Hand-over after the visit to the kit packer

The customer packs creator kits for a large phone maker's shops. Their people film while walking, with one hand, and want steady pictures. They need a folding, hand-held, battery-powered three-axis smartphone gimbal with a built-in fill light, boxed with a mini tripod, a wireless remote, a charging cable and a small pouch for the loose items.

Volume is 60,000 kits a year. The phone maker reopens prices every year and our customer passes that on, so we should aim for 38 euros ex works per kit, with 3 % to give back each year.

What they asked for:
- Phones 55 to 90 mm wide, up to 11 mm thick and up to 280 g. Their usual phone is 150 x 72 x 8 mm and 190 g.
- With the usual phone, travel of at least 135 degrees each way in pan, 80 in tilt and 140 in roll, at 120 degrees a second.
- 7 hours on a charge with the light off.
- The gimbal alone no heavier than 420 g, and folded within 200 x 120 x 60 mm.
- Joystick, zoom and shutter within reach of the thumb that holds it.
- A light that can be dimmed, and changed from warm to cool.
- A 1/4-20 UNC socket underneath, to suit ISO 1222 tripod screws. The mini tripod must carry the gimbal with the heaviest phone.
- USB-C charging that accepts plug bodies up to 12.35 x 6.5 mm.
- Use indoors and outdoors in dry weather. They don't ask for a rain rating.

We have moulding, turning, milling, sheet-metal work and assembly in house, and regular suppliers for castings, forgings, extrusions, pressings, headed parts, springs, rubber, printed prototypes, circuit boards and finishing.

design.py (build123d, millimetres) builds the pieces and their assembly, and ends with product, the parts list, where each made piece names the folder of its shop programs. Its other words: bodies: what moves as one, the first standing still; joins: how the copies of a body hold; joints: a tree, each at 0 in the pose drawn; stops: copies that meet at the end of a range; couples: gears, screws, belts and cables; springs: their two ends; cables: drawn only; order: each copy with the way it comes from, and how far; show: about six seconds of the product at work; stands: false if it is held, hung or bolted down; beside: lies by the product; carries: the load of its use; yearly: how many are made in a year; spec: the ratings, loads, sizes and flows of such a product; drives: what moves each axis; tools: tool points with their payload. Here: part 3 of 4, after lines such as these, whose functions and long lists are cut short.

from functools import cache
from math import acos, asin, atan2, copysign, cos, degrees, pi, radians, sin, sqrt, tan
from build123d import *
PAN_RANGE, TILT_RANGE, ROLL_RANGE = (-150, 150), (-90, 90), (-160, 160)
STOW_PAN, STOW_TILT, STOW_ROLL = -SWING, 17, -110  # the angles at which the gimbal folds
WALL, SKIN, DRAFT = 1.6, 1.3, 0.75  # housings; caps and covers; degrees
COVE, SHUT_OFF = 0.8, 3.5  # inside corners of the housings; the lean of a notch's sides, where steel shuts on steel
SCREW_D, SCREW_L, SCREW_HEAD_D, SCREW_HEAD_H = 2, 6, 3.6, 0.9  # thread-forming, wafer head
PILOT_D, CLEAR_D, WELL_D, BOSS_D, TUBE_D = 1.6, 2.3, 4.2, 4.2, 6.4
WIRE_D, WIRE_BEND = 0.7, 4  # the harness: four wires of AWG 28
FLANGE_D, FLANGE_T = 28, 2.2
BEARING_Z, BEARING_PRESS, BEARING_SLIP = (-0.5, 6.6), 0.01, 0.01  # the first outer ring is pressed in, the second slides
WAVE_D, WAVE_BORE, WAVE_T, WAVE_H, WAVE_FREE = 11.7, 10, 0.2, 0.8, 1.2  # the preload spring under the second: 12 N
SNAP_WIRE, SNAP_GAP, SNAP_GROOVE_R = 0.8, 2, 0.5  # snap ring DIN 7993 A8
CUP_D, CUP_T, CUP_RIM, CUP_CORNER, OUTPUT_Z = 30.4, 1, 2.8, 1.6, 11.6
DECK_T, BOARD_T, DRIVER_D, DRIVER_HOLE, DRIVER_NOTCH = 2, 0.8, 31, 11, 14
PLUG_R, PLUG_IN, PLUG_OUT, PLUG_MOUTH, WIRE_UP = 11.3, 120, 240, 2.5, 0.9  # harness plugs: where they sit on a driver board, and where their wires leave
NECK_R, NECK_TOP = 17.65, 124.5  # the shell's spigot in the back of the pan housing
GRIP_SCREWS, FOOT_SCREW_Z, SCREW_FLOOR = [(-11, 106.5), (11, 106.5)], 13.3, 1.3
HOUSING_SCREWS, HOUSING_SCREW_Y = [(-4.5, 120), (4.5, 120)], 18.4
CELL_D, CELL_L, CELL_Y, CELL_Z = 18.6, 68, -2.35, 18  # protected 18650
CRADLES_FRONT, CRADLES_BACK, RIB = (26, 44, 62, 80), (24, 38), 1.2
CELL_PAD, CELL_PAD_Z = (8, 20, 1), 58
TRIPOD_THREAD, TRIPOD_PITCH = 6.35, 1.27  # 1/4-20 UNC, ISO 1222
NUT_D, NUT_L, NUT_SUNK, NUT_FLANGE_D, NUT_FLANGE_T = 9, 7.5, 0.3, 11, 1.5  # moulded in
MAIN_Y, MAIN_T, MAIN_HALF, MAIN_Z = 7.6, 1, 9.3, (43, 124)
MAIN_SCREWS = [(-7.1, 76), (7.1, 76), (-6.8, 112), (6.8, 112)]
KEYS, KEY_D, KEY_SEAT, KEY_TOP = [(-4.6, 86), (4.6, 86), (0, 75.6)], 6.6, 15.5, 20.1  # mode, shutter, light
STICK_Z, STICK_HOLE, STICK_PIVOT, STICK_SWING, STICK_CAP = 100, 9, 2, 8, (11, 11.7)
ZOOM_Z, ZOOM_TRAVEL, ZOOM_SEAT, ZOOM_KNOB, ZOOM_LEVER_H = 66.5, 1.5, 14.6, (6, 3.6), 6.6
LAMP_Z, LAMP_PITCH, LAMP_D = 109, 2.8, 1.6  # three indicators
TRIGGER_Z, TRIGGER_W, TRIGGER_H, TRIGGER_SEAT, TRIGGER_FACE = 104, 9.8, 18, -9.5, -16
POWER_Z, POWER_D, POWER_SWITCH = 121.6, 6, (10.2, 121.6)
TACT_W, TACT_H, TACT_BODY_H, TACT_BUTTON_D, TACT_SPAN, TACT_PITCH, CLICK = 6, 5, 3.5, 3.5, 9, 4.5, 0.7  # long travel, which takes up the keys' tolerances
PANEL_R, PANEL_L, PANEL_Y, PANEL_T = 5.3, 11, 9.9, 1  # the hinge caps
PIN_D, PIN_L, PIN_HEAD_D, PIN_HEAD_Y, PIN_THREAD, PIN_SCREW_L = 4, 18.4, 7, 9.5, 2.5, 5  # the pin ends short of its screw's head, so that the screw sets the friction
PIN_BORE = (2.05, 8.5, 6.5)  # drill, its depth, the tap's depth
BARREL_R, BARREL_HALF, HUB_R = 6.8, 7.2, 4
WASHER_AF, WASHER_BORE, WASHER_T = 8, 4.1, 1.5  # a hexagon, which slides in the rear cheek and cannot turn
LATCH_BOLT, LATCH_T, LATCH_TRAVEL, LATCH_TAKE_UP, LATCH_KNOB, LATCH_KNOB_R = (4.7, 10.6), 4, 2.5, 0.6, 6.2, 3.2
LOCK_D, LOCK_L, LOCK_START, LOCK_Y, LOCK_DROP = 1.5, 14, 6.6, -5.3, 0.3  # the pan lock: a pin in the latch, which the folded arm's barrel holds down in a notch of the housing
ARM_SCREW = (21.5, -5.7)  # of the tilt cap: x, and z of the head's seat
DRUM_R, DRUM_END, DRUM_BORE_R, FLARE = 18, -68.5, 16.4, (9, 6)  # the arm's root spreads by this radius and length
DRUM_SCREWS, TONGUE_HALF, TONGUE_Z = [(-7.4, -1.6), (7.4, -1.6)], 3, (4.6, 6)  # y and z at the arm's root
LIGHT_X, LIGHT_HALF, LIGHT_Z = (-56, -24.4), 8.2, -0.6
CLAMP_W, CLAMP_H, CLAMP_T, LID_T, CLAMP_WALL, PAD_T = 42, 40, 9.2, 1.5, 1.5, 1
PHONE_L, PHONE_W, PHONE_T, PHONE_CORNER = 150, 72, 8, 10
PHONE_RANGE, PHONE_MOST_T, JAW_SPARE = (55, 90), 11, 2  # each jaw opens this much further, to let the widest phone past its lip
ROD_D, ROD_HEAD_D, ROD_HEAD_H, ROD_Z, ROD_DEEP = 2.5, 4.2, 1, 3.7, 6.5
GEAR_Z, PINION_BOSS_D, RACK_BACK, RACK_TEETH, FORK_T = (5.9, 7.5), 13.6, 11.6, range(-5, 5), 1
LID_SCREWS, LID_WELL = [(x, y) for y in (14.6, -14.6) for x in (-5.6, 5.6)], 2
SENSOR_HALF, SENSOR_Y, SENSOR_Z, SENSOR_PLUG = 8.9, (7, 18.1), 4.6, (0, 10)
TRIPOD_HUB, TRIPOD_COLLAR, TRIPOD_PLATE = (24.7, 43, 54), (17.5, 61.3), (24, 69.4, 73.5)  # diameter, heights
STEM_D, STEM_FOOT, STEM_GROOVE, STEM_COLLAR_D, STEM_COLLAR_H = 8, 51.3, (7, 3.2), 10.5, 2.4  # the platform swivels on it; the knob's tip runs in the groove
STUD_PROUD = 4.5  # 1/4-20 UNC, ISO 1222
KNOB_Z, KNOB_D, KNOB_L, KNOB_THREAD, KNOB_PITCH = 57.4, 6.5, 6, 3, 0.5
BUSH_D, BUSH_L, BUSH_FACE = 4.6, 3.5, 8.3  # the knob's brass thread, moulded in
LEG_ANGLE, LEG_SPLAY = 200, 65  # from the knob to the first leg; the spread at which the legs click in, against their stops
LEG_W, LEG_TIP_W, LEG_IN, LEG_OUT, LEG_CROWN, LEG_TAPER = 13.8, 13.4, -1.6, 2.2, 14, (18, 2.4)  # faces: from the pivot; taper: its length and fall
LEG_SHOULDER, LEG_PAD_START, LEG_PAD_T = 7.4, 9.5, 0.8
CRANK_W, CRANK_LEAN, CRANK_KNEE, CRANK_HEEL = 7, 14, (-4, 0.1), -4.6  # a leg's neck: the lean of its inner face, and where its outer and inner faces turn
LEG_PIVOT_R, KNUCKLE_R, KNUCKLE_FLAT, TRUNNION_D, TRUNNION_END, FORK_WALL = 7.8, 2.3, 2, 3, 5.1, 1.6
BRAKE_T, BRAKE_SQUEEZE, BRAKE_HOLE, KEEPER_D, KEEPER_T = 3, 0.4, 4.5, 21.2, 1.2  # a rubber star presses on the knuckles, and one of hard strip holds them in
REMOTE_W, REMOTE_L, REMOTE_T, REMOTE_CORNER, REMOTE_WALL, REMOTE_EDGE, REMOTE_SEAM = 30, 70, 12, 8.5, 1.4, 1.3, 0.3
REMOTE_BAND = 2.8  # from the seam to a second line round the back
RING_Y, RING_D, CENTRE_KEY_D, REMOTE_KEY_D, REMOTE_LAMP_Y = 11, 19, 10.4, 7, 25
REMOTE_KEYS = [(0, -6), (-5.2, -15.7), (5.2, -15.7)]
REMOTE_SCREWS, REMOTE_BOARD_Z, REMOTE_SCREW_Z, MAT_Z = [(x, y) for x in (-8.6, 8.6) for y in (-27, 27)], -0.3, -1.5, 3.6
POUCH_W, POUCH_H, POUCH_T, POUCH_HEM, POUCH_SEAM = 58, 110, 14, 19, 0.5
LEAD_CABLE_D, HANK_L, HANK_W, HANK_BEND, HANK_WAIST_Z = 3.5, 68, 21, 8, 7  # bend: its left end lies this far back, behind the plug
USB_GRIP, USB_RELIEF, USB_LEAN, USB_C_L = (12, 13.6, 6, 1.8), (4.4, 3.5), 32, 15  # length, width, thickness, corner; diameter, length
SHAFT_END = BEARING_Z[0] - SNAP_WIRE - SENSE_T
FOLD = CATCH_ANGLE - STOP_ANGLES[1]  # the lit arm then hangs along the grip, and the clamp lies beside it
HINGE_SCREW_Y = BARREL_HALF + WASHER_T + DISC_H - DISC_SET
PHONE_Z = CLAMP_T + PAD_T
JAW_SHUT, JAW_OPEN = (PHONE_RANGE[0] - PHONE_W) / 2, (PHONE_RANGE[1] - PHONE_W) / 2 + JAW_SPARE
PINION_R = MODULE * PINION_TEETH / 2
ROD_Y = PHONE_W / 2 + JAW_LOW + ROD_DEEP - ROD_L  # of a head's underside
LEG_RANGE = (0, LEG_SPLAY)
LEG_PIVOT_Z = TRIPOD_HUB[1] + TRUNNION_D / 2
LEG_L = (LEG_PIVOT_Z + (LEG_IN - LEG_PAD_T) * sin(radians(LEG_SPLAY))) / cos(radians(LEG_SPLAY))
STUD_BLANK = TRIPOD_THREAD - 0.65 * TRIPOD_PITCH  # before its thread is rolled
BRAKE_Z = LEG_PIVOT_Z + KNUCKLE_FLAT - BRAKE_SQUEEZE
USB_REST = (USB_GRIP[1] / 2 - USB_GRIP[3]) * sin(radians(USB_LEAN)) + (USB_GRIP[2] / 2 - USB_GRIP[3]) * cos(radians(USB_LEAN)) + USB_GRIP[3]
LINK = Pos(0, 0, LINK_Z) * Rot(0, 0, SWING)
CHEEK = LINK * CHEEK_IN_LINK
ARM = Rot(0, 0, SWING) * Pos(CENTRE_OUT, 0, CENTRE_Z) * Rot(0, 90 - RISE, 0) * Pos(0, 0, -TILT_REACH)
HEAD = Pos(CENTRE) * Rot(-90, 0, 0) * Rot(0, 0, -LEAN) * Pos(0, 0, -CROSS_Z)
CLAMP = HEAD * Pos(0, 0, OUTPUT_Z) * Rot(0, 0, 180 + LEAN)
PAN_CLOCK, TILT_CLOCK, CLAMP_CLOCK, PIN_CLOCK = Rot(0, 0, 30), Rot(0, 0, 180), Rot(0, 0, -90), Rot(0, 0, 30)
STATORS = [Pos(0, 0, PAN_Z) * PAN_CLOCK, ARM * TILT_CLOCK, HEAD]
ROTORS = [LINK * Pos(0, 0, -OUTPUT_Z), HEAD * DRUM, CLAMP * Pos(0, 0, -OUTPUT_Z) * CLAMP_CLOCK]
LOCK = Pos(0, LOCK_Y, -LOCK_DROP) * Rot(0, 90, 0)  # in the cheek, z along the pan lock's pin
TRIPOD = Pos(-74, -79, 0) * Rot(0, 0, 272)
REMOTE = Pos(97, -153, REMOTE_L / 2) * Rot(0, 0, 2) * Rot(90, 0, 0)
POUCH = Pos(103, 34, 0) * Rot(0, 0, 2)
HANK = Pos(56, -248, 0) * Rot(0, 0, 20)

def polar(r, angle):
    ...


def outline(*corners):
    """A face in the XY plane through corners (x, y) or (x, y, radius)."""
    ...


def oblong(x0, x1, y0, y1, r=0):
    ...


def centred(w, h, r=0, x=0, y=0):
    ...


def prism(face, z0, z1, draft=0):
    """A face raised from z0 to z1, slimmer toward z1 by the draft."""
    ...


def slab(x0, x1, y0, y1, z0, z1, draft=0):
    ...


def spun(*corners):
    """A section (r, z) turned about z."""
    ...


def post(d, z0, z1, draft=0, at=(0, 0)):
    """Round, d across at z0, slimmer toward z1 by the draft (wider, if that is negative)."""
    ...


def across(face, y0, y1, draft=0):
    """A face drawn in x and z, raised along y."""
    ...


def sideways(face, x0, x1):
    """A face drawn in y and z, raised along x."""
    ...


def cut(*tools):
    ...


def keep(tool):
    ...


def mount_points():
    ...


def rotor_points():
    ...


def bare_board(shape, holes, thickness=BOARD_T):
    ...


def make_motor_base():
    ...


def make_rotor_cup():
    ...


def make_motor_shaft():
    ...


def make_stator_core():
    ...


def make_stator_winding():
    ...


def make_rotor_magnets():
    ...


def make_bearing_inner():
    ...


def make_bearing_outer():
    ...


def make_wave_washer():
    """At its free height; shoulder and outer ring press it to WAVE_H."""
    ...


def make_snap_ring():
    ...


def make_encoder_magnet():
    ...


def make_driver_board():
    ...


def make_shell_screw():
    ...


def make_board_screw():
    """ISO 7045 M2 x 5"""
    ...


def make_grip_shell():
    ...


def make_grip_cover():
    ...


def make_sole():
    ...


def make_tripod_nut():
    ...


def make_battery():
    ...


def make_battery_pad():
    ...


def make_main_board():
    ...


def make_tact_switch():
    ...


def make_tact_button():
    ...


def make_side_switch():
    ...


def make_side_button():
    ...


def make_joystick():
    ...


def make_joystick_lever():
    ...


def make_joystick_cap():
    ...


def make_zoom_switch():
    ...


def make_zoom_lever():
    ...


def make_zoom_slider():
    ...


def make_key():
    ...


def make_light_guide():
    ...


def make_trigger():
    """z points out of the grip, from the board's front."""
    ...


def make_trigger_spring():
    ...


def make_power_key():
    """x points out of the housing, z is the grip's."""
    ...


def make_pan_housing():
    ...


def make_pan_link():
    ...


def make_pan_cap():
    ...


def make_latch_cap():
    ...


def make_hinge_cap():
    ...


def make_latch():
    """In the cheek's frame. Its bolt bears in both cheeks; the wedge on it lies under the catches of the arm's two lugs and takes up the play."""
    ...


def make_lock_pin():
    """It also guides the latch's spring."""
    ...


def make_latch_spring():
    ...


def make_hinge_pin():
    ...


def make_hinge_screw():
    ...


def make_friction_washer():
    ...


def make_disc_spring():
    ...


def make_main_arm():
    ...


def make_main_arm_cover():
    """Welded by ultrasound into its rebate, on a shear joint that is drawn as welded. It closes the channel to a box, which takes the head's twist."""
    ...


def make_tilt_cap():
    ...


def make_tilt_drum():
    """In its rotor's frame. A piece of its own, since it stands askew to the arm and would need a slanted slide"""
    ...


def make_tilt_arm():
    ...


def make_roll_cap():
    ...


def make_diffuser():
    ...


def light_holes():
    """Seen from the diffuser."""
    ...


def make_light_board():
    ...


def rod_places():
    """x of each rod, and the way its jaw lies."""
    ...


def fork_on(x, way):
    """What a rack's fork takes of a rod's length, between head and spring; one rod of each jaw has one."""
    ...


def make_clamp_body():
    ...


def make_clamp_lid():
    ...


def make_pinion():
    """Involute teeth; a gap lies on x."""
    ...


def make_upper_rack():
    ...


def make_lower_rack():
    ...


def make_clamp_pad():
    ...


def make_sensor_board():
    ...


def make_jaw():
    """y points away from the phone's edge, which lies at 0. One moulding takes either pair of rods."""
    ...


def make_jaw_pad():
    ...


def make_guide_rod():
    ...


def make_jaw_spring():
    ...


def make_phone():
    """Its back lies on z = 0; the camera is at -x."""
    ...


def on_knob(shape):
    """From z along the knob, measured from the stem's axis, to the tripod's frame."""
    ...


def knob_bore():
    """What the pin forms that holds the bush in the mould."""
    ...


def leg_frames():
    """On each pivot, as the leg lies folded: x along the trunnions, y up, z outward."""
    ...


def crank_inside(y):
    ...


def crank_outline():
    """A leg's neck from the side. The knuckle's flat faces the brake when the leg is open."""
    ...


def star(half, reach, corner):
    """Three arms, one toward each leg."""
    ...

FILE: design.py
def make_tripod_hub():
    (d, low, high), (collar, top), socket, roof = TRIPOD_HUB, TRIPOD_COLLAR, STEM_D / 2 + 0.06, BRAKE_Z + BRAKE_T
    gap, r = CRANK_W / 2 + 0.2, TRUNNION_D / 2 + 0.04
    with BuildPart() as forks:  # two walls for each leg, and two ribs behind the brake
        add(prism(star(gap + FORK_WALL, d / 2, 0.6), low, high - 1, -0.55))
        keep(post(d - 1.6, low, high))
        cut(prism(star(gap, LEG_PIVOT_R + KNUCKLE_R + 0.6, 0.6), low, high, 0.55))
        with PolarLocations(0, 3, LEG_ANGLE):
            add([slab(socket + 1, d / 2 - 1.4, y - RIB / 2, y + RIB / 2, roof, high - 1, -0.55) for y in (-1.5, 1.5)])
    with BuildPart() as hub:
        revolve(Plane.XZ * outline((0, low), (BOSS_D / 2, low), (BOSS_D / 2 + 0.06, roof), (socket + 1.8, roof), (socket + 1.9, high - 2, COVE), (d / 2 - 1.8, high - 2, COVE), (d / 2 - 1.7, low),
                                   (d / 2, low, 0.4), (d / 2 - 0.15, high, 1), (collar / 2, high, 0.3), (collar / 2 - 0.1, top, 0.8), (socket + 0.5, top), (socket + 0.08, top - 0.4),
                                   (socket, STEM_FOOT), (0, STEM_FOOT)), Axis.Z)
        add(forks.part)
        for at in leg_frames():  # the trunnions' bearings, the knuckle's room, and the stop that the neck opens against
            cut(at * sideways(outline((-3, -r - 0.05), (TRUNNION_D / 2, -r, r - 0.01), (TRUNNION_D / 2, r, r - 0.01), (-3, r + 0.05)), -TRUNNION_END - 0.4, TRUNNION_END + 0.4))
            cut(at * across(oblong(-gap, gap, 0, KNUCKLE_R + 0.3), -2, roof - LEG_PIVOT_Z, 0.55), at * Rot(-LEG_SPLAY, 0, 0) * sideways(crank_outline(), 0.1 - gap, gap - 0.1))
        cut(post(PILOT_D, low - 1, low - KEEPER_T + SCREW_L + 0.8), on_knob(spun((0, BUSH_FACE - BUSH_L), *bush_section(), (0, BUSH_FACE))), knob_bore())
    return hub.part


def bush_section():
    """The bush's outside as (r, z): two knurled bands, and a groove that takes the knob's thrust."""
    r, start = BUSH_D / 2, BUSH_FACE - BUSH_L
    return [(r, start), (r, start + 1.2), (r - 0.4, start + 1.2), (r - 0.4, BUSH_FACE - 1.2), (r, BUSH_FACE - 1.2), (r, BUSH_FACE)]


def make_knob_bush():
    with BuildPart() as bush:
        revolve(Plane.XZ * outline((KNOB_THREAD / 2, BUSH_FACE - BUSH_L), *bush_section(), (KNOB_THREAD / 2, BUSH_FACE)), Axis.Z)
    return bush.part


def make_tripod_stem():
    (_, under, top), r, stud, (groove, wide) = TRIPOD_PLATE, STEM_D / 2, TRIPOD_THREAD / 2, STEM_GROOVE
    blank, collar, shoulder, tip = STUD_BLANK / 2, STEM_COLLAR_D / 2, under + STEM_COLLAR_H, top + STUD_PROUD
    with BuildPart() as stem:  # its knurled collar lies in the platform; its stud is 1/4-20 UNC, ISO 1222
        revolve(Plane.XZ * outline((0, STEM_FOOT), (r - 0.4, STEM_FOOT), (r, STEM_FOOT + 0.4), (r, KNOB_Z - wide / 2), (groove / 2, KNOB_Z - wide / 2), (groove / 2, KNOB_Z + wide / 2), (r, KNOB_Z + wide / 2),
                                   (r, under), (collar, under), (collar, shoulder), (blank, shoulder), (blank, shoulder + TRIPOD_PITCH), (stud, shoulder + TRIPOD_PITCH), (stud, tip - 0.7), (stud - 0.7, tip), (0, tip)), Axis.Z)
    return stem.part

def make_tripod_cap():
    """The platform, moulded on its stem."""
    (d, under, top), r = TRIPOD_PLATE, STEM_D / 2
    with BuildPart() as cap:
        revolve(Plane.XZ * outline((0, under), (STEM_COLLAR_D / 2 + 2.4, under), (STEM_COLLAR_D / 2 + 2.5, top - 2, COVE), (d / 2 - 1.9, top - 2, COVE), (d / 2 - 1.8, under), (d / 2, under, 0.5), (d / 2 - 0.1, top, 0.8), (0, top)), Axis.Z)
        with PolarLocations(0, 6, 30):
            add(across(outline((r - 0.5, under - 1.6), (r + 2.3, under - 0.8), (r + 2.5, under + 0.2), (r - 0.5, under + 0.2)), -RIB / 2, RIB / 2))
        cut(make_tripod_stem())
    return cap.part


def make_tripod_knob():
    with BuildPart() as knob:
        revolve(Plane.XZ * outline((0, -KNOB_L), (1.2, -KNOB_L), (1.5, 0.3 - KNOB_L), (1.5, 0), (KNOB_D / 2, 0, 0.3), (KNOB_D / 2, 3, 0.7), (0, 3)), Axis.Z)
    return knob.part


def leg_outline(start, corner):
    half, r = LEG_W / 2, LEG_TIP_W / 2
    return outline((-half, -start, corner), (-r, -LEG_L, r - 0.05), (r, -LEG_L, r - 0.05), (half, -start, corner))


def make_tripod_leg():
    (long, fall), r = LEG_TAPER, LEG_CROWN
    with BuildPart() as leg:
        add(prism(leg_outline(LEG_SHOULDER, 2), LEG_IN, LEG_OUT + 1, 10))
        keep(Pos(0, 0, LEG_OUT - r) * (Plane.XZ * spun((0, LEG_SHOULDER - 1), (r - 1.5, LEG_SHOULDER - 1), (r, LEG_SHOULDER + 1.5, 3), (r, LEG_L - long / 2, 60), (r - fall, LEG_L + 1), (0, LEG_L + 1))))
        add(sideways(crank_outline(), -CRANK_W / 2, CRANK_W / 2))
        add(Rot(0, 90, 0) * spun((0, -TRUNNION_END), (TRUNNION_D / 2, -TRUNNION_END, 0.3), (TRUNNION_D / 2, TRUNNION_END, 0.3), (0, TRUNNION_END)))
    return leg.part


def make_leg_pad():
    with BuildPart() as pad:
        extrude(leg_outline(LEG_PAD_START, 1), amount=LEG_PAD_T, dir=(0, 0, 1))
    return pad.part


def make_leg_brake():
    with BuildPart() as brake:  # squeezed by an eighth on a knuckle's flat, and by a quarter on its round
        extrude(star(CRANK_W / 2, LEG_PIVOT_R + KNUCKLE_R - 0.2, 1), amount=BRAKE_T, dir=(0, 0, 1))
        Cylinder(BRAKE_HOLE / 2, 4 * BRAKE_T, mode=Mode.SUBTRACT)
    return brake.part


def make_leg_keeper():
    """The trunnions bear on its three lobes; a folded leg's neck meets the end of its notch."""
    end, half, corner = LEG_PIVOT_R + crank_inside(-TRUNNION_D / 2 - KEEPER_T), CRANK_W / 2 + KEEPER_T / 2, KEEPER_T / 2
    with BuildPart() as keeper:
        with BuildSketch() as flat:
            Circle(KEEPER_D / 2)
            with PolarLocations(0, 3, LEG_ANGLE):
                add(oblong(end, KEEPER_D, -half, half), mode=Mode.SUBTRACT)
            fillet([v for v in flat.vertices() if abs(v.Y) > 0.01], corner)
            Circle(CLEAR_D / 2, mode=Mode.SUBTRACT)
        extrude(amount=KEEPER_T)
    return keeper.part


# ---- Remote

def remote_outline(inset=0.0):
    return centred(REMOTE_W - 2 * inset, REMOTE_L - 2 * inset, REMOTE_CORNER - inset)


def remote_half(way):
    with BuildPart() as half:
        add(prism(remote_outline(), 0, way * REMOTE_T / 2, 1))
        chamfer(half.edges().group_by(Axis.Z)[-1 if way > 0 else 0], REMOTE_EDGE)
        chamfer(half.edges().group_by(Axis.Z)[0 if way > 0 else -1], REMOTE_SEAM)
        with BuildPart(mode=Mode.SUBTRACT) as room:
            add(prism(remote_outline(REMOTE_WALL), 0, way * (REMOTE_T / 2 - REMOTE_WALL), 1))
            chamfer(room.edges().group_by(Axis.Z)[-1 if way > 0 else 0], 0.6)
    return half.part


def make_remote_front():
    face = REMOTE_T / 2
    with BuildPart() as front:
        add(remote_half(1))
        add([post(BOSS_D, REMOTE_BOARD_Z + BOARD_T, face - 1, -DRAFT, p) for p in REMOTE_SCREWS])
        cut(*[post(PILOT_D, 0, REMOTE_SCREW_Z + SCREW_L + 0.55, at=p) for p in REMOTE_SCREWS])
        with Locations((0, RING_Y, face)):
            Hole(RING_D / 2 + 0.2, 2)
        with Locations(*[(x, y, face) for x, y in REMOTE_KEYS]):
            Hole(REMOTE_KEY_D / 2 + 0.2, 2)
        with Locations((0, REMOTE_LAMP_Y, face)):
            Hole(1, 2)
    return front.part


def remote_wells():
    return [post(WELL_D, REMOTE_SCREW_Z, -REMOTE_T, -DRAFT, p) for p in REMOTE_SCREWS]


def make_remote_back():
    with BuildPart() as back:
        add(remote_half(-1))
        cut(slab(-REMOTE_W, REMOTE_W, -REMOTE_L, REMOTE_L, -REMOTE_BAND, -REMOTE_T) - prism(remote_outline(REMOTE_SEAM), -REMOTE_BAND, -REMOTE_T, 1))
        add([post(TUBE_D - 0.2, REMOTE_BOARD_Z, 1 - REMOTE_T / 2, -DRAFT, p) for p in REMOTE_SCREWS])
        for side in (-1, 1):  # these locate the front
            add([slab(*sorted((side * (REMOTE_W / 2 - REMOTE_WALL - 0.1), side * (REMOTE_W / 2 - REMOTE_WALL - 1.1))), y - 3, y + 3, 1.2, 1 - REMOTE_T / 2, -0.55) for y in (-10, 12)])
            add([slab(*sorted((side * (REMOTE_W / 2 - REMOTE_WALL - 0.5), side * (REMOTE_W / 2 - 1))), y - 3, y + 3, 0, 1.5 - REMOTE_T / 2, -0.55) for y in (-10, 12)])
        cut(*remote_wells(), *[post(CLEAR_D, -3, 1, at=p) for p in REMOTE_SCREWS])
    return back.part


def remote_switches():
    return [(0, RING_Y), *[(x, RING_Y + y) for x, y in (polar((RING_D + CENTRE_KEY_D) / 4 + 0.2, 90 * k) for k in range(4))], *REMOTE_KEYS]


def make_key_mat():
    face, under, board = REMOTE_T / 2, REMOTE_T / 2 - REMOTE_WALL, REMOTE_BOARD_Z + BOARD_T
    with BuildPart() as mat:
        add(prism(oblong(-11.6, 11.6, -21.5, 22.6, 3), MAT_Z, under))
        with Locations((0, RING_Y)):
            add(spun((CENTRE_KEY_D / 2 + 0.6, under), (RING_D / 2, under), (RING_D / 2, face + 0.3, 0.3), (CENTRE_KEY_D / 2 + 0.6, face + 0.1, 0.3)))
            add(spun((0, under), (CENTRE_KEY_D / 2, under), (CENTRE_KEY_D / 2, face + 0.1), (CENTRE_KEY_D / 2 - 1, face + 0.6), (0, face + 0.6)))
            add(prism(centred(1, 1.8, 0.45, y=7.7), face - 0.2, face + 0.5))  # marks the ring's top
        with Locations(*REMOTE_KEYS):
            add(spun((0, under), (REMOTE_KEY_D / 2, under), (REMOTE_KEY_D / 2, face + 0.3, 0.4), (0, face + 0.3)))
        add([post(2, board + 2.2, MAT_Z, at=p) for p in remote_switches()])
        add([post(2, board, MAT_Z, at=(x, y)) for x in (-9.8, 9.8) for y in (-19.5, -2, 20.6)])
    return mat.part


def make_remote_lens():
    face, under = REMOTE_T / 2, REMOTE_T / 2 - REMOTE_WALL
    with BuildPart() as lens:
        revolve(Plane.XZ * outline((0, under - 1.4), (1.8, under - 1.4), (1.8, under), (0.93, under), (0.93, face + 0.1, 0.4), (0, face + 0.1)), Axis.Z)
    return lens.part


def remote_board_outline():
    return centred(REMOTE_W - 2 * REMOTE_WALL - 2.8, REMOTE_L - 2 * REMOTE_WALL - 2, 4.5)


def remote_holes():
    return [(x, y, 2.2) for x, y in REMOTE_SCREWS]


def make_remote_board():
    return bare_board(remote_board_outline(), remote_holes())


# ---- Pouch and charging cable

def pouch_body(wall):
    half, t, hem = POUCH_W / 2 - wall, POUCH_T / 2 - wall, POUCH_H - POUCH_HEM
    rows = [(wall, half - 6, t - 2), (wall + 2.5, half - 2, t - 0.7), (8, half - 0.2, t), (hem - 18, half, t), (hem - 0.6, half - 0.4, t - 1.8), (hem, half - 0.7, t - 2.4),
            (hem + 0.6, half - 0.5, t - 1.9), (hem + 7, half - 1, t - 2.2), (POUCH_H - 5, half, t - 1), (POUCH_H - 1.5, half - 0.1, t - 1.4), (POUCH_H + wall, half - 1.2, t - 3)]
    return Solid.make_loft([Pos(0, 0, z) * centred(2 * w, 2 * d, 0.8 * d).outer_wire() for z, w, d in rows], ruled=True)


def make_pouch():
    with BuildPart() as pouch:
        add(pouch_body(0))
        add(pouch_body(-POUCH_SEAM) & slab(-POUCH_W, POUCH_W, -POUCH_SEAM, POUCH_SEAM, 0, POUCH_H - POUCH_HEM))  # the side seams
        cut(pouch_body(0.6), Pos(0, 0, POUCH_H - 5) * Rot(0, 90, 0) * post(5, 0, POUCH_W))  # the cord leaves the hem here
    return pouch.part


def make_cord_bead():
    with BuildPart() as bead:
        revolve(Plane.XZ * outline((1.4, -4.8), (4, -4.8, 2.5), (4, 4.8, 2.5), (1.4, 4.8)), Axis.Z)
    return bead.part


def make_usb_shell():
    """USB-A, 12 x 4.5; it points along -x."""
    with BuildPart() as shell:
        add(sideways(centred(12, 4.5, 0.6), -11.8, 0))
        cut(sideways(centred(11.4, 1.95, y=0.975), -13, -3), *[slab(-6.7, -4.7, y - 1.25, y + 1.25, 0, 3) for y in (-2.8, 2.8)])
    return shell.part


def make_usb_grip():
    (long, wide, thick, corner), (d, relief) = USB_GRIP, USB_RELIEF
    with BuildPart() as grip:
        add(sideways(centred(wide, thick, corner), 0, long))
        fillet(grip.edges().filter_by(Plane.YZ), 0.5)
        add(Rot(0, 90, 0) * post(d, long - 1, long + relief, 1))
    return grip.part


def make_usb_c_plug():
    with BuildPart() as plug:
        add(sideways(centred(10.6, 5.6, 2.7), 0, USB_C_L))
        add(sideways(centred(8.25, 2.4, 1.15), -6.65, 1))
    return plug.part


# ---- Where the copies stand

BACK = Pos(0, MAIN_Y + MAIN_T, 0) * Rot(0, 0, 180) * Rot(90, 0, 0)  # on the main board's back: z toward the keys
FRONT = Pos(0, MAIN_Y, 0) * Rot(90, 0, 0)  # on its front: z toward the trigger
FLIP = Rot(180, 0, 0)
JAWS = [CLAMP * Rot(0, 0, turn) * Pos(0, PHONE_W / 2, 0) for turn in (0, 180)]
LEGS = [TRIPOD * at * Rot(-LEG_SPLAY, 0, 0) for at in leg_frames()]
KNOB = TRIPOD * on_knob(Pos(0, 0, STEM_GROOVE[0] / 2 + KNOB_L))
KEEPER = TRIPOD * Pos(0, 0, TRIPOD_HUB[1] - KEEPER_T)
DRIVERS = [at * Pos(0, 0, -DECK_T) * FLIP for at in STATORS]
LIGHT = HEAD * Pos(0, 0, LIGHT_Z) * FLIP
SENSOR = CLAMP * Pos(0, 0, SENSOR_Z + BOARD_T) * Rot(0, 180, 0)
USB_A, USB_C = HANK * Pos(-24, -12.5, USB_REST) * Rot(0, 0, 9) * Rot(USB_LEAN, 0, 0), HANK * Pos(-27, 30, 2.8) * Rot(0, 0, -40)
BEAD = POUCH * Pos(POUCH_W / 2 + 11, 0, POUCH_H - 29)


def on_back(x, z):
    return BACK * Pos(-x, z, 0)


def along_y(x, y, z, way):
    return Pos(x, y, z) * Rot(-90 * way, 0, 0)


JAW_SPRINGS = [CLAMP * along_y(x, way * (ROD_Y + fork_on(x, way)), ROD_Z, way) for x, way in rod_places()]
SWITCHES = [*[on_back(x, z) * Rot(0, 0, 90) for x, z in KEYS], FRONT * Pos(0, TRIGGER_Z) * Rot(0, 0, 90)]
SCREWS = {
    "rotor": [at * Pos(x, y, OUTPUT_Z - CUP_T) * FLIP for at in ROTORS for x, y in rotor_points()],
    "grip": [*[along_y(x, -SCREW_FLOOR, z, -1) for x, z in GRIP_SCREWS], along_y(0, SCREW_FLOOR, FOOT_SCREW_Z, 1)],
    "main": [along_y(x, MAIN_Y, z, -1) for x, z in MAIN_SCREWS],
    "housing": [along_y(x, HOUSING_SCREW_Y, z, 1) for x, z in HOUSING_SCREWS],
    "arm": [ARM * Pos(ARM_SCREW[0], 0, ARM_SCREW[1]) * FLIP],
    "drum": [HEAD * Pos(DRUM_END - WALL, y, z) * Rot(0, -90, 0) for y, z in DRUM_SCREWS],
    "light": [LIGHT * Pos(x, y, BOARD_T) for x, y, _ in light_holes()],
    "lid": [CLAMP * Pos(x, y, CLAMP_T - LID_WELL) for x, y in LID_SCREWS],
    "remote": [REMOTE * Pos(x, y, REMOTE_SCREW_Z) * FLIP for x, y in REMOTE_SCREWS],
    "tripod": [KEEPER * FLIP],
}

if __name__ == "__main__":
    base, cup, shaft, core, winding, magnets = make_motor_base(), make_rotor_cup(), make_motor_shaft(), make_stator_core(), make_stator_winding(), make_rotor_magnets()
    inner, outer, wave, snap, encoder, driver = make_bearing_inner(), make_bearing_outer(), make_wave_washer(), make_snap_ring(), make_encoder_magnet(), make_driver_board()
    screw, board_screw, switch, button, key = make_shell_screw(), make_board_screw(), make_tact_switch(), make_tact_button(), make_key()
    jaw, jaw_pad, rod, jaw_spring = make_jaw(), make_jaw_pad(), make_guide_rod(), make_jaw_spring()
    leg, leg_pad = make_tripod_leg(), make_leg_pad()
    assembly = Compound(children=[
        Pos() * make_grip_shell(),  # Grip shell-1
        Pos() * make_grip_cover(),  # Grip cover-1
        Pos() * make_sole(),  # Sole-1
        Pos(0, 0, NUT_SUNK) * make_tripod_nut(),  # Tripod nut-1
        Pos(0, CELL_Y, CELL_Z) * make_battery(),  # Battery-1
        FRONT * Pos(0, CELL_PAD_Z) * make_battery_pad(),  # Battery pad-1
        BACK * Pos(0, 0, -MAIN_T) * make_main_board(),  # Main board-1
        *[at * switch for at in SWITCHES],  # Tactile switch
        *[at * button for at in SWITCHES],  # Tactile switch button
        *[on_back(*p) * key for p in KEYS],  # Key
        FRONT * Pos(0, TRIGGER_Z) * make_trigger(),  # Trigger-1
        FRONT * Pos(0, TRIGGER_Z, TACT_BODY_H) * make_trigger_spring(),  # Trigger spring-1
        FRONT * Pos(*POWER_SWITCH) * make_side_switch(),  # Power switch-1
        FRONT * Pos(*POWER_SWITCH) * make_side_button(),  # Power switch button-1
        Pos(0, 0, POWER_Z) * make_power_key(),  # Power key-1
        on_back(0, STICK_Z) * make_joystick(),  # Joystick-1
        on_back(0, STICK_Z) * make_joystick_lever(),  # Joystick lever-1
        on_back(0, STICK_Z) * make_joystick_cap(),  # Joystick cap-1
        on_back(0, ZOOM_Z) * make_zoom_switch(),  # Zoom switch-1
        on_back(0, ZOOM_Z) * make_zoom_lever(),  # Zoom switch lever-1
        on_back(0, ZOOM_Z) * make_zoom_slider(),  # Zoom slider-1
        on_back(0, LAMP_Z) * make_light_guide(),  # Light guide-1
        Pos() * make_pan_housing(),  # Pan housing-1
        *[at * base for at in STATORS],  # Motor base
        *[at * core for at in STATORS],  # Motor stator
        *[at * winding for at in STATORS],  # Motor winding
        *[at * Pos(0, 0, z) * outer for at in STATORS for z in BEARING_Z],  # Bearing outer ring
        *[at * Pos(0, 0, z) * inner for at in ROTORS for z in BEARING_Z],  # Bearing inner ring
        *[at * cup for at in ROTORS],  # Rotor cup
        *[at * magnets for at in ROTORS],  # Motor rotor
        *[at * shaft for at in ROTORS],  # Motor shaft
        *[at * Pos(0, 0, BEARING_Z[1] - (WAVE_H + WAVE_FREE) / 2) * wave for at in STATORS],  # Wave washer
        *[at * Pos(0, 0, BEARING_Z[0] - SNAP_WIRE / 2) * snap for at in ROTORS],  # Snap ring
        *[at * Pos(0, 0, SHAFT_END) * encoder for at in ROTORS],  # Encoder magnet
        *[at * driver for at in DRIVERS],  # Driver board
        *[at * Pos(x, y, -DECK_T - BOARD_T) * FLIP * board_screw for at in STATORS for x, y in mount_points()],  # Motor screw
        LINK * make_pan_link(),  # Pan link-1
        LINK * make_pan_cap(),  # Pan cap-1
        CHEEK * along_y(0, -PIN_HEAD_Y, 0, -1) * PIN_CLOCK * make_hinge_pin(),  # Hinge pin-1
        CHEEK * along_y(0, HINGE_SCREW_Y, 0, 1) * make_hinge_screw(),  # Hinge screw-1
        CHEEK * along_y(0, BARREL_HALF, 0, 1) * PIN_CLOCK * make_friction_washer(),  # Friction washer-1
        CHEEK * along_y(0, BARREL_HALF + WASHER_T, 0, 1) * make_disc_spring(),  # Disc spring-1
        CHEEK * make_latch(),  # Latch-1
        CHEEK * LOCK * Pos(0, 0, LOCK_START) * make_lock_pin(),  # Pan lock pin-1
        CHEEK * LOCK * Pos(0, 0, LATCH_BOLT[1]) * make_latch_spring(),  # Latch spring-1
        CHEEK * along_y(0, -PANEL_Y, 0, -1) * make_latch_cap(),  # Latch cap-1
        CHEEK * along_y(0, PANEL_Y, 0, 1) * make_hinge_cap(),  # Hinge cap-1
        ARM * make_main_arm(),  # Main arm-1
        ARM * make_main_arm_cover(),  # Main arm cover-1
        ARM * make_tilt_cap(),  # Tilt cap-1
        ROTORS[1] * make_tilt_drum(),  # Tilt drum-1
        HEAD * make_tilt_arm(),  # Tilt arm-1
        HEAD * make_roll_cap(),  # Roll cap-1
        HEAD * make_diffuser(),  # Diffuser-1
        LIGHT * make_light_board(),  # Light board-1
        CLAMP * make_clamp_body(),  # Clamp body-1
        CLAMP * make_clamp_lid(),  # Clamp lid-1
        CLAMP * Pos(0, 0, CLAMP_T) * make_clamp_pad(),  # Clamp pad-1
        SENSOR * make_sensor_board(),  # Sensor board-1
        *[at * jaw for at in JAWS],  # Jaw
        *[at * along_y(0, PAD_T - 0.2, PHONE_Z + PHONE_MOST_T / 2 - 0.2, -1) * jaw_pad for at in JAWS],  # Jaw pad
        *[CLAMP * along_y(x, way * ROD_Y, ROD_Z, way) * rod for x, way in rod_places()],  # Guide rod
        *[at * jaw_spring for at in JAW_SPRINGS],  # Jaw spring
        CLAMP * Pos(0, 0, GEAR_Z[0]) * make_pinion(),  # Pinion-1
        CLAMP * make_upper_rack(),  # Upper rack-1
        CLAMP * Rot(0, 0, 180) * make_lower_rack(),  # Lower rack-1
        CLAMP * Pos(0, 0, PHONE_Z) * make_phone(),  # Phone-1
        *[at * screw for places in SCREWS.values() for at in places],  # Shell screw
        TRIPOD * make_tripod_hub(),  # Tripod hub-1
        TRIPOD * make_tripod_cap(),  # Tripod cap-1
        TRIPOD * make_tripod_stem(),  # Tripod stem-1
        TRIPOD * on_knob(Pos()) * make_knob_bush(),  # Knob bush-1
        KNOB * make_tripod_knob(),  # Tripod knob-1
        *[at * leg for at in LEGS],  # Tripod leg
        *[at * Pos(0, 0, LEG_IN - LEG_PAD_T) * leg_pad for at in LEGS],  # Leg pad
        TRIPOD * Pos(0, 0, BRAKE_Z) * make_leg_brake(),  # Leg brake-1
        KEEPER * make_leg_keeper(),  # Leg keeper-1
        REMOTE * make_remote_front(),  # Remote front-1
        REMOTE * make_remote_back(),  # Remote back-1
        REMOTE * make_key_mat(),  # Key mat-1
        REMOTE * Pos(0, REMOTE_LAMP_Y) * make_remote_lens(),  # Remote lens-1
        REMOTE * Pos(0, 0, REMOTE_BOARD_Z) * make_remote_board(),  # Remote board-1
        POUCH * make_pouch(),  # Pouch-1
        BEAD * make_cord_bead(),  # Cord bead-1
        USB_A * make_usb_shell(),  # USB-A shell-1
        USB_A * make_usb_grip(),  # USB-A grip-1
        USB_C * make_usb_c_plug(),  # USB-C plug-1
    ])


# ---- The product

SHELL, TRIM, BLACK, RUBBER = "#b9bbbe plastic", "#c4c6c9 plastic", "#1c1c1e plastic", "black rubber"
BODY = "PA6-GF30"
STATOR = "wound stator of a frameless brushless gimbal motor 2505, bore 14, 12 slots, 5 V, 1.9 ohm a phase, 0.025 N m at 0.65 A, 0.05 N m peak at 1.3 A"
BEARING = "ball bearing MR128ZZ 8 x 12 x 3.5"
TACT = "tactile switch 6 x 6 x 5, travel 0.7, surface mount, 1.6 N"
SIDE = "tactile switch 4.5 x 3.4 x 3.3, side push, travel 0.7, surface mount, 1.6 N"
STICK = "joystick unit 10 x 10, two potentiometers, self-centring, surface mount"
ZOOM = "slide switch 9 x 3.6, momentary both ways, self-centring, surface mount"
CHARGING = "charging cable USB-A to USB-C, 1 m, 5 V 2 A"
BAG = "drawstring pouch, polyester"


def made(name, material, finish, **more):
    return {name: {"folder": name.lower().replace(" ", "_"), "material": material, "finish": finish, **more}}


def bought(name, sold_as, material, finish, grams, **more):
    return {name: {"bought": sold_as, "material": material, "finish": finish, "grams": grams, **more}}


def thread(male, d, pitch, start, end):
    ends = [p if isinstance(p, tuple) else (0, 0, p) for p in (start, end)]
    return {"male": male, "d": d, "pitch": pitch, "from": list(ends[0]), "to": list(ends[1])}


PIECES = [
    *[made(name, BODY, SHELL) for name in ("Grip shell", "Grip cover", "Pan housing", "Pan link", "Main arm", "Main arm cover", "Tilt drum", "Tilt arm", "Clamp body", "Clamp lid", "Jaw")],
    *[made(name, "PA6", SHELL) for name in ("Pan cap", "Tilt cap", "Roll cap")],
    *[made(name, "ABS", SHELL) for name in ("Trigger", "Power key", "Key", "Zoom slider", "Latch cap", "Hinge cap", "Remote front", "Remote back")],
    *[made(name, BODY, BLACK) for name in ("Tripod hub", "Tripod cap", "Tripod leg")],
    *[made(name, "rubber EPDM", RUBBER) for name in ("Sole", "Clamp pad", "Jaw pad", "Leg pad", "Leg brake")],
    *[made(name, "FR4", "green plastic") for name in ("Main board", "Driver board", "Sensor board", "Remote board")],
    *[made(name, "spring steel", "steel") for name in ("Jaw spring", "Latch spring", "Trigger spring")],
    made("Light board", "FR4", "white plastic"),
    made("Battery pad", "foam", "black foam"),
    made("Latch", "PBT-GF30", SHELL),
    made("Pinion", "acetal (POM)", "white plastic"),
    *[made(name, BODY, SHELL) for name in ("Upper rack", "Lower rack")],
    made("Joystick cap", "TPE", "#b9bbbe rubber"),
    made("Diffuser", "PC", "white plastic"),
    made("Light guide", "PC", "clear"),
    made("Remote lens", "PC", "#e0202a plastic"),
    made("Key mat", "silicone", "#b9bbbe rubber"),
    made("Guide rod", "stainless steel 304", "stainless steel"),
    made("Rotor cup", "stainless steel 430", "stainless steel"),
    made("Motor base", "aluminium A380", "aluminium", threads=[thread(False, 2, 0.4, (x, y, 0), (x, y, FLANGE_T)) for x, y in mount_points()]),
    made("Motor shaft", "stainless steel 304", "stainless steel"),
    made("Hinge pin", "stainless steel 304", "stainless steel", threads=[thread(False, PIN_THREAD, 0.45, -PIN_L, PIN_BORE[2] - PIN_L)]),
    made("Tripod nut", "brass C360", "brass", threads=[thread(False, TRIPOD_THREAD, TRIPOD_PITCH, 0, NUT_L)]),
    made("Tripod stem", "stainless steel 304", "blackened steel", threads=[thread(True, TRIPOD_THREAD, TRIPOD_PITCH, TRIPOD_PLATE[1] + STEM_COLLAR_H + TRIPOD_PITCH, TRIPOD_PLATE[2] + STUD_PROUD)]),
    made("Leg keeper", "stainless spring steel 301", "blackened steel"),
    made("Friction washer", "stainless steel 430", "stainless steel"),
    bought("Motor stator", STATOR, "laminated silicon steel", "steel", 8.1),
    bought("Motor winding", STATOR, "copper", "copper", 5.5),
    bought("Motor rotor", "rotor magnet ring of a frameless brushless gimbal motor 2505, 14 poles", "neodymium magnet", "nickel", 4.4),
    bought("Bearing outer ring", BEARING, "bearing steel", "steel", 0.65),
    bought("Bearing inner ring", BEARING, "bearing steel", "steel", 0.35),
    bought("Wave washer", "wave spring washer for a 12 mm bearing, 11.7 x 10 x 0.2, 12 N", "spring steel", "steel", 0.05, flexible=True),
    bought("Snap ring", "round wire snap ring DIN 7993 A8, on a shaft 8, wire 0.8", "spring steel", "steel", 0.09, flexible=True),
    bought("Encoder magnet", "ring magnet 10 x 8 x 2, magnetised across, neodymium", "neodymium magnet", "nickel", 0.42),
    {"Motor screw": {"bought": "ISO7045 M2x5"}},  # with a locking patch
    bought("Pan lock pin", "coiled spring pin ISO 8750, 1.5 x 14", "spring steel", "steel", 0.12, flexible=True),
    bought("Shell screw", "thread-forming screw for plastics 2 x 6, wafer head, cross recess", "steel", "blackened steel", 0.18, threads=[thread(True, SCREW_D, -0.8, 0, -SCREW_L)]),
    bought("Hinge screw", "wafer head screw M2.5 x 5, head 7, cross recess, with pre-applied thread-locking adhesive", "stainless steel", "stainless steel", 0.6, threads=[thread(True, PIN_THREAD, 0.45, 0, -PIN_SCREW_L)]),
    bought("Disc spring", "disc spring DIN 2093 A, 8 x 4.2 x 0.4, 210 N", "spring steel 51CrV4", "phosphated, dark grey", 0.11, flexible=True),
    bought("Battery", "lithium-ion battery 18650, 3.7 V 3.6 Ah, 7 A, with protection board, thermistor and plug", "steel can with filling", "#2a6fd0 plastic", 51),
    bought("Tactile switch", TACT, "pa6", "black plastic", 0.25),
    bought("Tactile switch button", TACT, "pom", "grey plastic", 0.025),
    bought("Power switch", SIDE, "pa6", "black plastic", 0.1),
    bought("Power switch button", SIDE, "pom", "grey plastic", 0.01),
    bought("Joystick", STICK, "pa6", "steel", 0.9),
    bought("Joystick lever", STICK, "pom", "black plastic", 0.1),
    bought("Zoom switch", ZOOM, "pa6", "steel", 0.25),
    bought("Zoom switch lever", ZOOM, "pom", "black plastic", 0.02),
    bought("Phone", "smartphone 150 x 72 x 8", "glass", "#111113 paint", 190, prop=True),
    bought("Knob bush", "threaded insert M3 x 3.5, 4.6 across, knurled, for moulding in", "brass", "brass", 0.25, threads=[thread(False, KNOB_THREAD, KNOB_PITCH, BUSH_FACE - BUSH_L, BUSH_FACE)]),
    bought("Tripod knob", "knurled thumb screw M3 x 6, head 6.5", "steel", "blackened steel", 1.1, threads=[thread(True, KNOB_THREAD, KNOB_PITCH, 0, -KNOB_L)]),
    bought("Pouch", BAG, "fabric", "black fabric", 9),
    bought("Cord bead", "cord end bead 8 x 10", "pp", BLACK, 0.4),  # it comes on the pouch's cord
    bought("USB-A shell", CHARGING, "stainless steel 304", "nickel", 1.3),
    bought("USB-A grip", CHARGING, "pvc", TRIM, 1.9),
    bought("USB-C plug", "USB-C plug, moulded on the charging cable", "pvc", TRIM, 1.8),  # it comes with the USB-A end, as one cable
]

X, Y, Z = (1, 0, 0), (0, 1, 0), (0, 0, 1)
NX, NY, NZ = (-1, 0, 0), (0, -1, 0), (0, 0, -1)
FLOOR = Pos()
DRIVEN = [("pan", "handle", "pan link", PAN_RANGE), ("tilt", "main arm", "lit arm", TILT_RANGE), ("roll", "lit arm", "clamp", ROLL_RANGE)]
KEY_NAMES = ["mode key", "shutter key", "light key"]
JAW_RACKS = {"upper jaw": "Upper rack-1", "lower jaw": "Lower rack-1"}
HARNESS = ("red", "yellow", "black", "blue")  # VM, clock, ground, data
JAW_RATIO = radians(PINION_R)  # mm of each jaw to a degree of the pinion
PINION_RANGE = (JAW_SHUT / JAW_RATIO, JAW_OPEN / JAW_RATIO)
STOWED = {"phone": PHONE_L, "pinion": PINION_RANGE[0], "pan": STOW_PAN, "tilt": STOW_TILT, "roll": STOW_ROLL, "latch": LATCH_TRAVEL}


def spot(frame, *point):
    return [round(v, 3) for v in (frame * Pos(*point)).position]


def aim(frame, way):
    return [round(v, 5) for v in ((frame * Pos(*way)).position - frame.position).normalized()]


def copies(name, *numbers):
    return [f"{name}-{n}" for n in numbers]


def ones(*names, n=1):
    return [f"{name}-{n}" for name in names]


def screws(place):
    before = sum(len(SCREWS[p]) for p in list(SCREWS)[:list(SCREWS).index(place)])
    return copies("Shell screw", *range(before + 1, before + len(SCREWS[place]) + 1))


def trio(name, n):
    return copies(name, 3 * n - 2, 3 * n - 1, 3 * n)


def pair(name, n):
    return copies(name, 2 * n - 1, 2 * n)


def stator_parts(n):
    return [*ones("Motor base", "Motor stator", "Motor winding", "Wave washer", "Driver board", n=n), *pair("Bearing outer ring", n), *trio("Motor screw", n)]


def rotor_parts(n):
    return [*ones("Rotor cup", "Motor rotor", "Motor shaft", "Snap ring", "Encoder magnet", n=n), *pair("Bearing inner ring", n), *trio("Shell screw", n)]

def joint(name, kind, on, frame, way, span, moves=None, **more):
    return {"name": name, "type": kind, "on": on, "moves": moves or name, "at": spot(frame, 0, 0, 0), "axis": aim(frame, way), **({"range": list(span)} if span else {}), **more}


def stop(name, at, *between):
    return {"joint": name, "at": at, "between": list(between)}


def spring(copy, frame, sizes, start, end):
    return {"copy": copy, "from": [start, spot(frame, 0, 0, 0)], "to": [end, spot(frame, 0, 0, sizes["fitted_length"])]}


def put(what, frame=None, way=None, travel=30):
    step = {"put": what if isinstance(what, list) else [what]}
    return {**step, "from": aim(frame, way), "travel": travel} if way else step


def group(name, *steps):
    return {"group": name, "steps": list(steps)}


def rotor_on(n):
    """Welds and bonds a rotor, and screws it to the link that it turns."""
    at = ROTORS[n - 1]
    return [group(f"rotor {n}", put(f"Rotor cup-{n}"), put(f"Motor shaft-{n}", at, Z, 20), put(f"Motor rotor-{n}", at, NZ, 15)),
            put(f"@rotor {n}", at, NZ), put(trio("Shell screw", n), at, NZ)]


def motor_in(n, link):
    """Keys a stator on its deck and screws it down with its board; then passes the next link's shaft through, and closes the joint from behind."""
    at, bearing = STATORS[n - 1], lambda k: ones("Bearing outer ring", "Bearing inner ring", n=k)
    return [group(f"stator {n}", put(f"Motor base-{n}"), put(bearing(2 * n - 1), at, NZ, 10), put(f"Wave washer-{n}", at, Z, 10), put(bearing(2 * n), at, Z, 10),
                  put(ones("Motor stator", "Motor winding", n=n), at, Z, 15)),
            put(f"@stator {n}", at, Z), put(f"Driver board-{n}", at, NZ), put(trio("Motor screw", n), at, NZ),
            put(link, at, Z, 60), *[put(name, at, NZ) for name in ones("Snap ring", "Encoder magnet", n=n)]]


def run(body, frame, *stations):
    return [[body, spot(frame, *point), aim(frame, way)] for point, way in stations]


def cable(d, finish, *runs):
    return {"d": d, "finish": finish, "through": [station for part in runs for station in part]}


def wires(colours, *runs):
    """Wires that lie side by side round one way."""
    stations, sides, side = [station for part in runs for station in part], [], Vector(0.3, 0.5, 0.8)
    for *_, way in stations:
        side = (side - Vector(way) * side.dot(Vector(way))).normalized()
        sides.append(side)
    off = WIRE_D / 2 / sin(radians(180 / len(colours)))
    return [cable(WIRE_D, f"{colour} plastic", [[body, [round(v, 3) for v in Vector(at) + side.rotate(Axis((0, 0, 0), way), 360 * k / len(colours)) * off], way]
                                                for (body, at, way), side in zip(stations, sides)]) for k, colour in enumerate(colours)]


def into_driver(n):
    x, y = polar(PLUG_R, PLUG_IN)
    u, v = polar(1, PLUG_IN - 90)
    return run(DRIVEN[n - 1][1], DRIVERS[n - 1], ((x - PLUG_MOUTH * u, y - PLUG_MOUTH * v, BOARD_T + WIRE_UP), (u, v, 0)))


def through_shaft(n):
    """From a driver board's outgoing plug over the encoder magnet into the hollow shaft."""
    return run(DRIVEN[n - 1][1], DRIVERS[n - 1] * Rot(0, 0, PLUG_OUT), ((PLUG_R - PLUG_MOUTH, 0, BOARD_T + WIRE_UP), NX),
               ((WIRE_BEND, 0, 3), NX), ((0, 0, 3 - WIRE_BEND), NZ))


def hank():
    """The charging cable: five turns that fan out from the waist where the tie pinches them."""
    d, r, end = LEAD_CABLE_D, HANK_W / 2, (HANK_L - HANK_W) / 2
    waist = lambda across_, row, way: ((0, across_ * d, HANK_WAIST_Z + row * d * sqrt(3) / 2), way)
    level = lambda k: d * (4.5 - k)
    loop = lambda k, x, y, way: [((x, y - way * r, level(k) - 0.3 * (4 - k)), (way, 0, 0.055 * (4 - k))), ((x + way * r, y, level(k)), (0, way, 0)),
                                 ((x, y + way * r, level(k) - 0.3 * (4 - k)), (-way, 0, -0.055 * (4 - k)))]
    right, left = (lambda k: loop(k, end + 2, 0, 1)), (lambda k: loop(k, 1 - end, HANK_BEND, -1))
    out, home = (1, -0.1, 0), (-1, 0.15, 0)
    turns = [waist(-2.2, -0.3, (1, 0.1, 0.08)), *right(1), waist(1, 1, home), *left(0), waist(-1, 1, out), *right(0), waist(0, 1, home), *left(1), waist(-1.2, 0, out), *right(2),
             waist(0.7, 0, home), *left(2), waist(-0.3, -0.2, out), *right(3), waist(0.3, -1, home), *left(3), waist(-1, -1, out), *right(4), waist(1.4, -0.7, (-1, 0.3, 0))]
    return cable(d, TRIM, run("handle", USB_A, ((USB_GRIP[0] + USB_RELIEF[1], 0, 0), X)), run("handle", HANK, *turns), run("handle", USB_C, ((USB_C_L, 0, 0), NX)))


BODIES = {
    "handle": [],  # also takes the accessories, which only lie beside the gimbal
    "pan link": [*rotor_parts(1), *ones("Pan link", "Pan cap", "Hinge pin", "Hinge screw", "Latch spring", "Latch cap", "Hinge cap", "Friction washer", "Disc spring")],
    "latch": ones("Latch", "Pan lock pin"),
    "main arm": [*stator_parts(2), *ones("Main arm", "Main arm cover", "Tilt cap"), *screws("arm")],
    "lit arm": [*rotor_parts(2), *stator_parts(3), *ones("Tilt drum", "Tilt arm", "Roll cap", "Diffuser", "Light board"), *screws("drum"), *screws("light")],
    "clamp": [*rotor_parts(3), *ones("Clamp body", "Clamp lid", "Clamp pad", "Sensor board"), *copies("Jaw spring", 1, 2, 3, 4), *screws("lid")],
    **{name: [*ones("Jaw", "Jaw pad", n=n), *pair("Guide rod", n), rack_] for n, (name, rack_) in enumerate(JAW_RACKS.items(), 1)},
    "pinion": ["Pinion-1"],
    "phone": ["Phone-1"],
    **{name: ones("Key", "Tactile switch button", n=n) for n, name in enumerate(KEY_NAMES, 1)},
    "trigger": ["Trigger-1", "Tactile switch button-4"],
    "power key": ones("Power key", "Power switch button"),
    "joystick": ones("Joystick lever", "Joystick cap"),
    "zoom": ones("Zoom switch lever", "Zoom slider"),
    **{f"leg {n}": ones("Tripod leg", "Leg pad", n=n) for n in (1, 2, 3)},
    "platform": ones("Tripod cap", "Tripod stem"),
    "tripod knob": ["Tripod knob-1"],
}

# Each shaft's snap ring holds its bearings against the wave washer, which sets their preload; the inner rings are bonded under it.
JOINS = [
    *[[*ones(a, b, n=n), how] for n in (1, 2, 3) for a, b, how in (
        ("Motor shaft", "Rotor cup", "weld"), ("Motor rotor", "Rotor cup", "glue"), ("Motor stator", "Motor base", "glue"), ("Encoder magnet", "Motor shaft", "glue"),
        ("Snap ring", "Motor shaft", "snap"), ("Motor winding", "Driver board", "solder"), ("Leg pad", "Tripod leg", "glue"))],
    *[[f"Bearing outer ring-{2 * n - 1}", f"Motor base-{n}", "press"] for n in (1, 2, 3)],
    *[[ring_, f"Motor shaft-{n}", "glue"] for n in (1, 2, 3) for ring_ in pair("Bearing inner ring", n)],
    *[[rod_, f"Jaw-{n}", "press"] for n in (1, 2) for rod_ in pair("Guide rod", n)],
    *[[*ones("Jaw pad", "Jaw", n=n), "glue"] for n in (1, 2)],
    *[[unit, "Main board-1", "solder"] for unit in [*copies("Tactile switch", 1, 2, 3, 4), *ones("Power switch", "Joystick", "Zoom switch")]],
    *[[*ones(a, b), how] for a, b, how in (
        ("Grip shell", "Tripod nut", "overmould"), ("Sole", "Grip shell", "glue"), ("Battery pad", "Main board", "glue"), ("Light guide", "Grip shell", "glue"),
        ("Joystick cap", "Joystick lever", "press"), ("Zoom slider", "Zoom switch lever", "press"), ("Pan cap", "Pan link", "snap"), ("Latch cap", "Pan link", "glue"),
        ("Hinge cap", "Pan link", "glue"), ("Main arm cover", "Main arm", "weld"), ("Tilt cap", "Main arm", "snap"), ("Roll cap", "Tilt arm", "snap"), ("Clamp pad", "Clamp lid", "glue"),
        ("Grip cover", "Pan housing", "press"), ("Hinge pin", "Pan link", "press"), ("Pan lock pin", "Latch", "press"), ("Remote lens", "Remote front", "glue"),
        ("Tripod hub", "Knob bush", "overmould"), ("Tripod cap", "Tripod stem", "overmould"))],
]

JOINTS = [
    *[joint(name, "hinge", on, at, Z, span, moves) for (name, on, moves, span), at in zip(DRIVEN[:1], STATORS)],
    joint("fold", "hinge", "pan link", CHEEK, Y, (0, FOLD), "main arm", after=STOWED, holds_by=["Friction washer-1", "Main arm-1"]),
    *[joint(name, "hinge", on, at, Z, span, moves) for (name, on, moves, span), at in zip(DRIVEN[1:], STATORS[1:])],
    joint("latch", "slide", "pan link", CHEEK * Pos(LATCH_KNOB, LOCK_Y, 0), X, (0, LATCH_TRAVEL), after={"pan": STOW_PAN}),
    joint("pinion", "hinge", "clamp", CLAMP * Pos(0, 0, GEAR_Z[0]), Z, PINION_RANGE),
    *[joint(name, "slide", "clamp", at * Pos(0, 0, ROD_Z), Y, (JAW_SHUT, JAW_OPEN)) for name, at in zip(JAW_RACKS, JAWS)],
    joint("phone", "slide", "clamp", CLAMP * Pos(0, 0, PHONE_Z), Z, (0, PHONE_L), loose=True, after={"pinion": PINION_RANGE[1]}),
    *[joint(name, "slide", "handle", at * Pos(0, 0, TACT_H), NZ, (0, CLICK)) for name, at in zip([*KEY_NAMES, "trigger"], SWITCHES)],
    joint("power key", "slide", "handle", Pos(NECK_R, 0, POWER_Z), NX, (0, CLICK)),
    joint("zoom", "slide", "handle", on_back(0, ZOOM_Z), X, (-ZOOM_TRAVEL, ZOOM_TRAVEL)),
    joint("joystick", "ball", "handle", on_back(0, STICK_Z) * Pos(0, 0, STICK_PIVOT), Z, (-STICK_SWING, STICK_SWING)),
    *[joint(f"leg {n}", "hinge", "handle", at, X, LEG_RANGE, holds_by=["Leg brake-1", f"Tripod leg-{n}"], lifted=True) for n, at in enumerate(LEGS, 1)],
    joint("tripod knob", "screw", "handle", KNOB, Z, (0, 360 * KNOB_L / KNOB_PITCH), pitch=KNOB_PITCH, comes_out=True),
    joint("platform", "hinge", "handle", TRIPOD * Pos(0, 0, KNOB_Z), Z, (), after={"tripod knob": 90}, holds_by=ones("Tripod knob", "Tripod stem")),
]

STOPS = [
    stop("fold", 0, "Main arm-1", "Pan link-1"), stop("fold", FOLD, "Main arm-1", "Pan link-1"),
    stop("latch", 0, "Latch-1", "Main arm-1"), stop("latch", LATCH_TRAVEL, "Latch-1", "Pan link-1"),
    *[stop(name, at, rack_, "Clamp body-1") for name, rack_ in JAW_RACKS.items() for at in (JAW_SHUT, JAW_OPEN)],
    *[end for n, name in enumerate(KEY_NAMES, 1) for end in (stop(name, 0, f"Key-{n}", "Grip shell-1"), stop(name, CLICK, *ones("Tactile switch button", "Tactile switch", n=n)))],
    stop("trigger", 0, "Trigger-1", "Grip cover-1"), stop("trigger", CLICK, *ones("Tactile switch button", "Tactile switch", n=4)),
    stop("power key", 0, "Power key-1", "Pan housing-1"), stop("power key", CLICK, *ones("Power switch button", "Power switch")),
    *[stop("zoom", way * ZOOM_TRAVEL, *ones("Zoom switch lever", "Zoom switch")) for way in (-1, 1)],
    *[stop(f"leg {n}", at, f"Tripod leg-{n}", end) for n in (1, 2, 3) for at, end in zip(LEG_RANGE, ones("Tripod hub", "Leg keeper"))],
    stop("tripod knob", 0, *ones("Tripod knob", "Tripod stem")),
]

# The harness is made of finished, tested leads, whose plugs pass every shaft and window; each is laid before the cap that hides it. They have no steps of their own
#   The sensor's lead goes into the clamp with its board, and rides in the shaft; the lit arm's two leads go in with the light board
#   The long lead is drawn through the main arm, the fork and the pan shaft before the hinge is pinned
#   The main board's lead comes plugged to the head, and is pressed on that board's front while the grip's cover is still off
# Before the clamp's lid goes on, the racks' plates are coated with damping grease of 20 Pa s, so that jaws that are let go close gently
ORDER = [
    *[group(name, put(pair("Guide rod", n)), put(pair("Jaw spring", n), at, Y, 65), put(f"Jaw-{n}", at, Y, 15), put(f"Jaw pad-{n}", at, NY, 70))
      for n, (name, at) in enumerate(zip(JAW_RACKS, JAWS), 1)],
    group("clamp", put("Clamp body-1"), *rotor_on(3),
          *[put(name, CLAMP, Z) for name in ("@upper jaw", "@lower jaw", "Sensor board-1", *JAW_RACKS.values(), "Pinion-1", "Clamp lid-1", screws("lid"), "Clamp pad-1")]),
    group("lit arm", put("Tilt arm-1"), put("Tilt drum-1", HEAD, NX), put(screws("drum"), HEAD, NX), *rotor_on(2), *motor_in(3, "@clamp"), put("Light board-1", HEAD, NZ), put(screws("light"), HEAD, NZ),
          {"put": ["Diffuser-1"], "path": [[2 * v for v in aim(HEAD, X)], [30 * v for v in aim(HEAD, NZ)]]}, put("Roll cap-1", HEAD, NZ)),
    group("main arm", put("Main arm-1"), put("Main arm cover-1", ARM, NZ), *motor_in(2, "@lit arm")),
    group("pan link", put("Pan link-1"), put("Latch-1", CHEEK, NY), put("Latch spring-1", CHEEK, Z), put("Pan lock pin-1", CHEEK, X, 20), *rotor_on(1)),
    group("head", put("Pan housing-1"), *motor_in(1, "@pan link"), put("@main arm", LINK, Z, 40), put("Hinge pin-1", CHEEK, NY),
          *[put(name, CHEEK, Y) for name in ones("Friction washer", "Disc spring", "Hinge screw", "Hinge cap")], put("Latch cap-1", CHEEK, NY),
          put("Pan cap-1", LINK, Z, 15), put("Tilt cap-1", ARM, NZ), put(screws("arm"), ARM, NZ), {"put": ["Power key-1"], "path": [[-2.5, 0, 0], [-3, 0, -3], [0, 0, -20]]}),
    group("main board", put("Main board-1"), *[put(ones("Tactile switch", "Tactile switch button", n=n), at, Z, 10) for n, at in enumerate(SWITCHES, 1)],
          put(ones("Power switch", "Power switch button"), FRONT, Z, 10), put(ones("Joystick", "Joystick lever"), BACK, Z, 10), put(ones("Zoom switch", "Zoom switch lever"), BACK, Z, 10),
          put("Zoom slider-1", BACK, Z, 15), put("Battery pad-1", FRONT, Z, 10)),
    put("Tripod nut-1"), put("Grip shell-1", FLOOR, Z, 20), put("Sole-1", FLOOR, NZ, 10),
    *[put(name, FLOOR, NY, 45) for name in (copies("Key", 1, 2, 3), "Light guide-1", "@main board", screws("main"))], put("@head", FLOOR, Z), put(screws("housing"), FLOOR, Y),
    *[put(name, FLOOR, NY, 45) for name in ("Battery-1", "Trigger spring-1", "Trigger-1", "Grip cover-1", screws("grip")[:2])],
    put(screws("grip")[2:], FLOOR, Y), put("Joystick cap-1", FLOOR, Y), put("Phone-1", CLAMP, NX, 120),
    group("platform", put("Tripod stem-1"), put("Tripod cap-1", TRIPOD, Z, 15)),
    *[group(f"leg {n}", put(f"Tripod leg-{n}"), put(f"Leg pad-{n}", at, NZ, 10)) for n, at in enumerate(LEGS, 1)],
    group("tripod", put("Knob bush-1"), put("Tripod hub-1", TRIPOD, NX), *[put(name, TRIPOD, NZ) for name in ("Leg brake-1", "@leg 1", "@leg 2", "@leg 3", "Leg keeper-1", screws("tripod"))],
          put("@platform", TRIPOD, Z), put("Tripod knob-1", TRIPOD, X)),
    group("remote", put("Remote front-1"), *[put(name, REMOTE, NZ, 20) for name in ("Remote lens-1", "Key mat-1", "Remote board-1", "Remote back-1", screws("remote"))]),
    put("@tripod", FLOOR, NX, 100), put("@remote", FLOOR, NY), put("Pouch-1", FLOOR, X, 100), put("Cord bead-1", FLOOR, X),
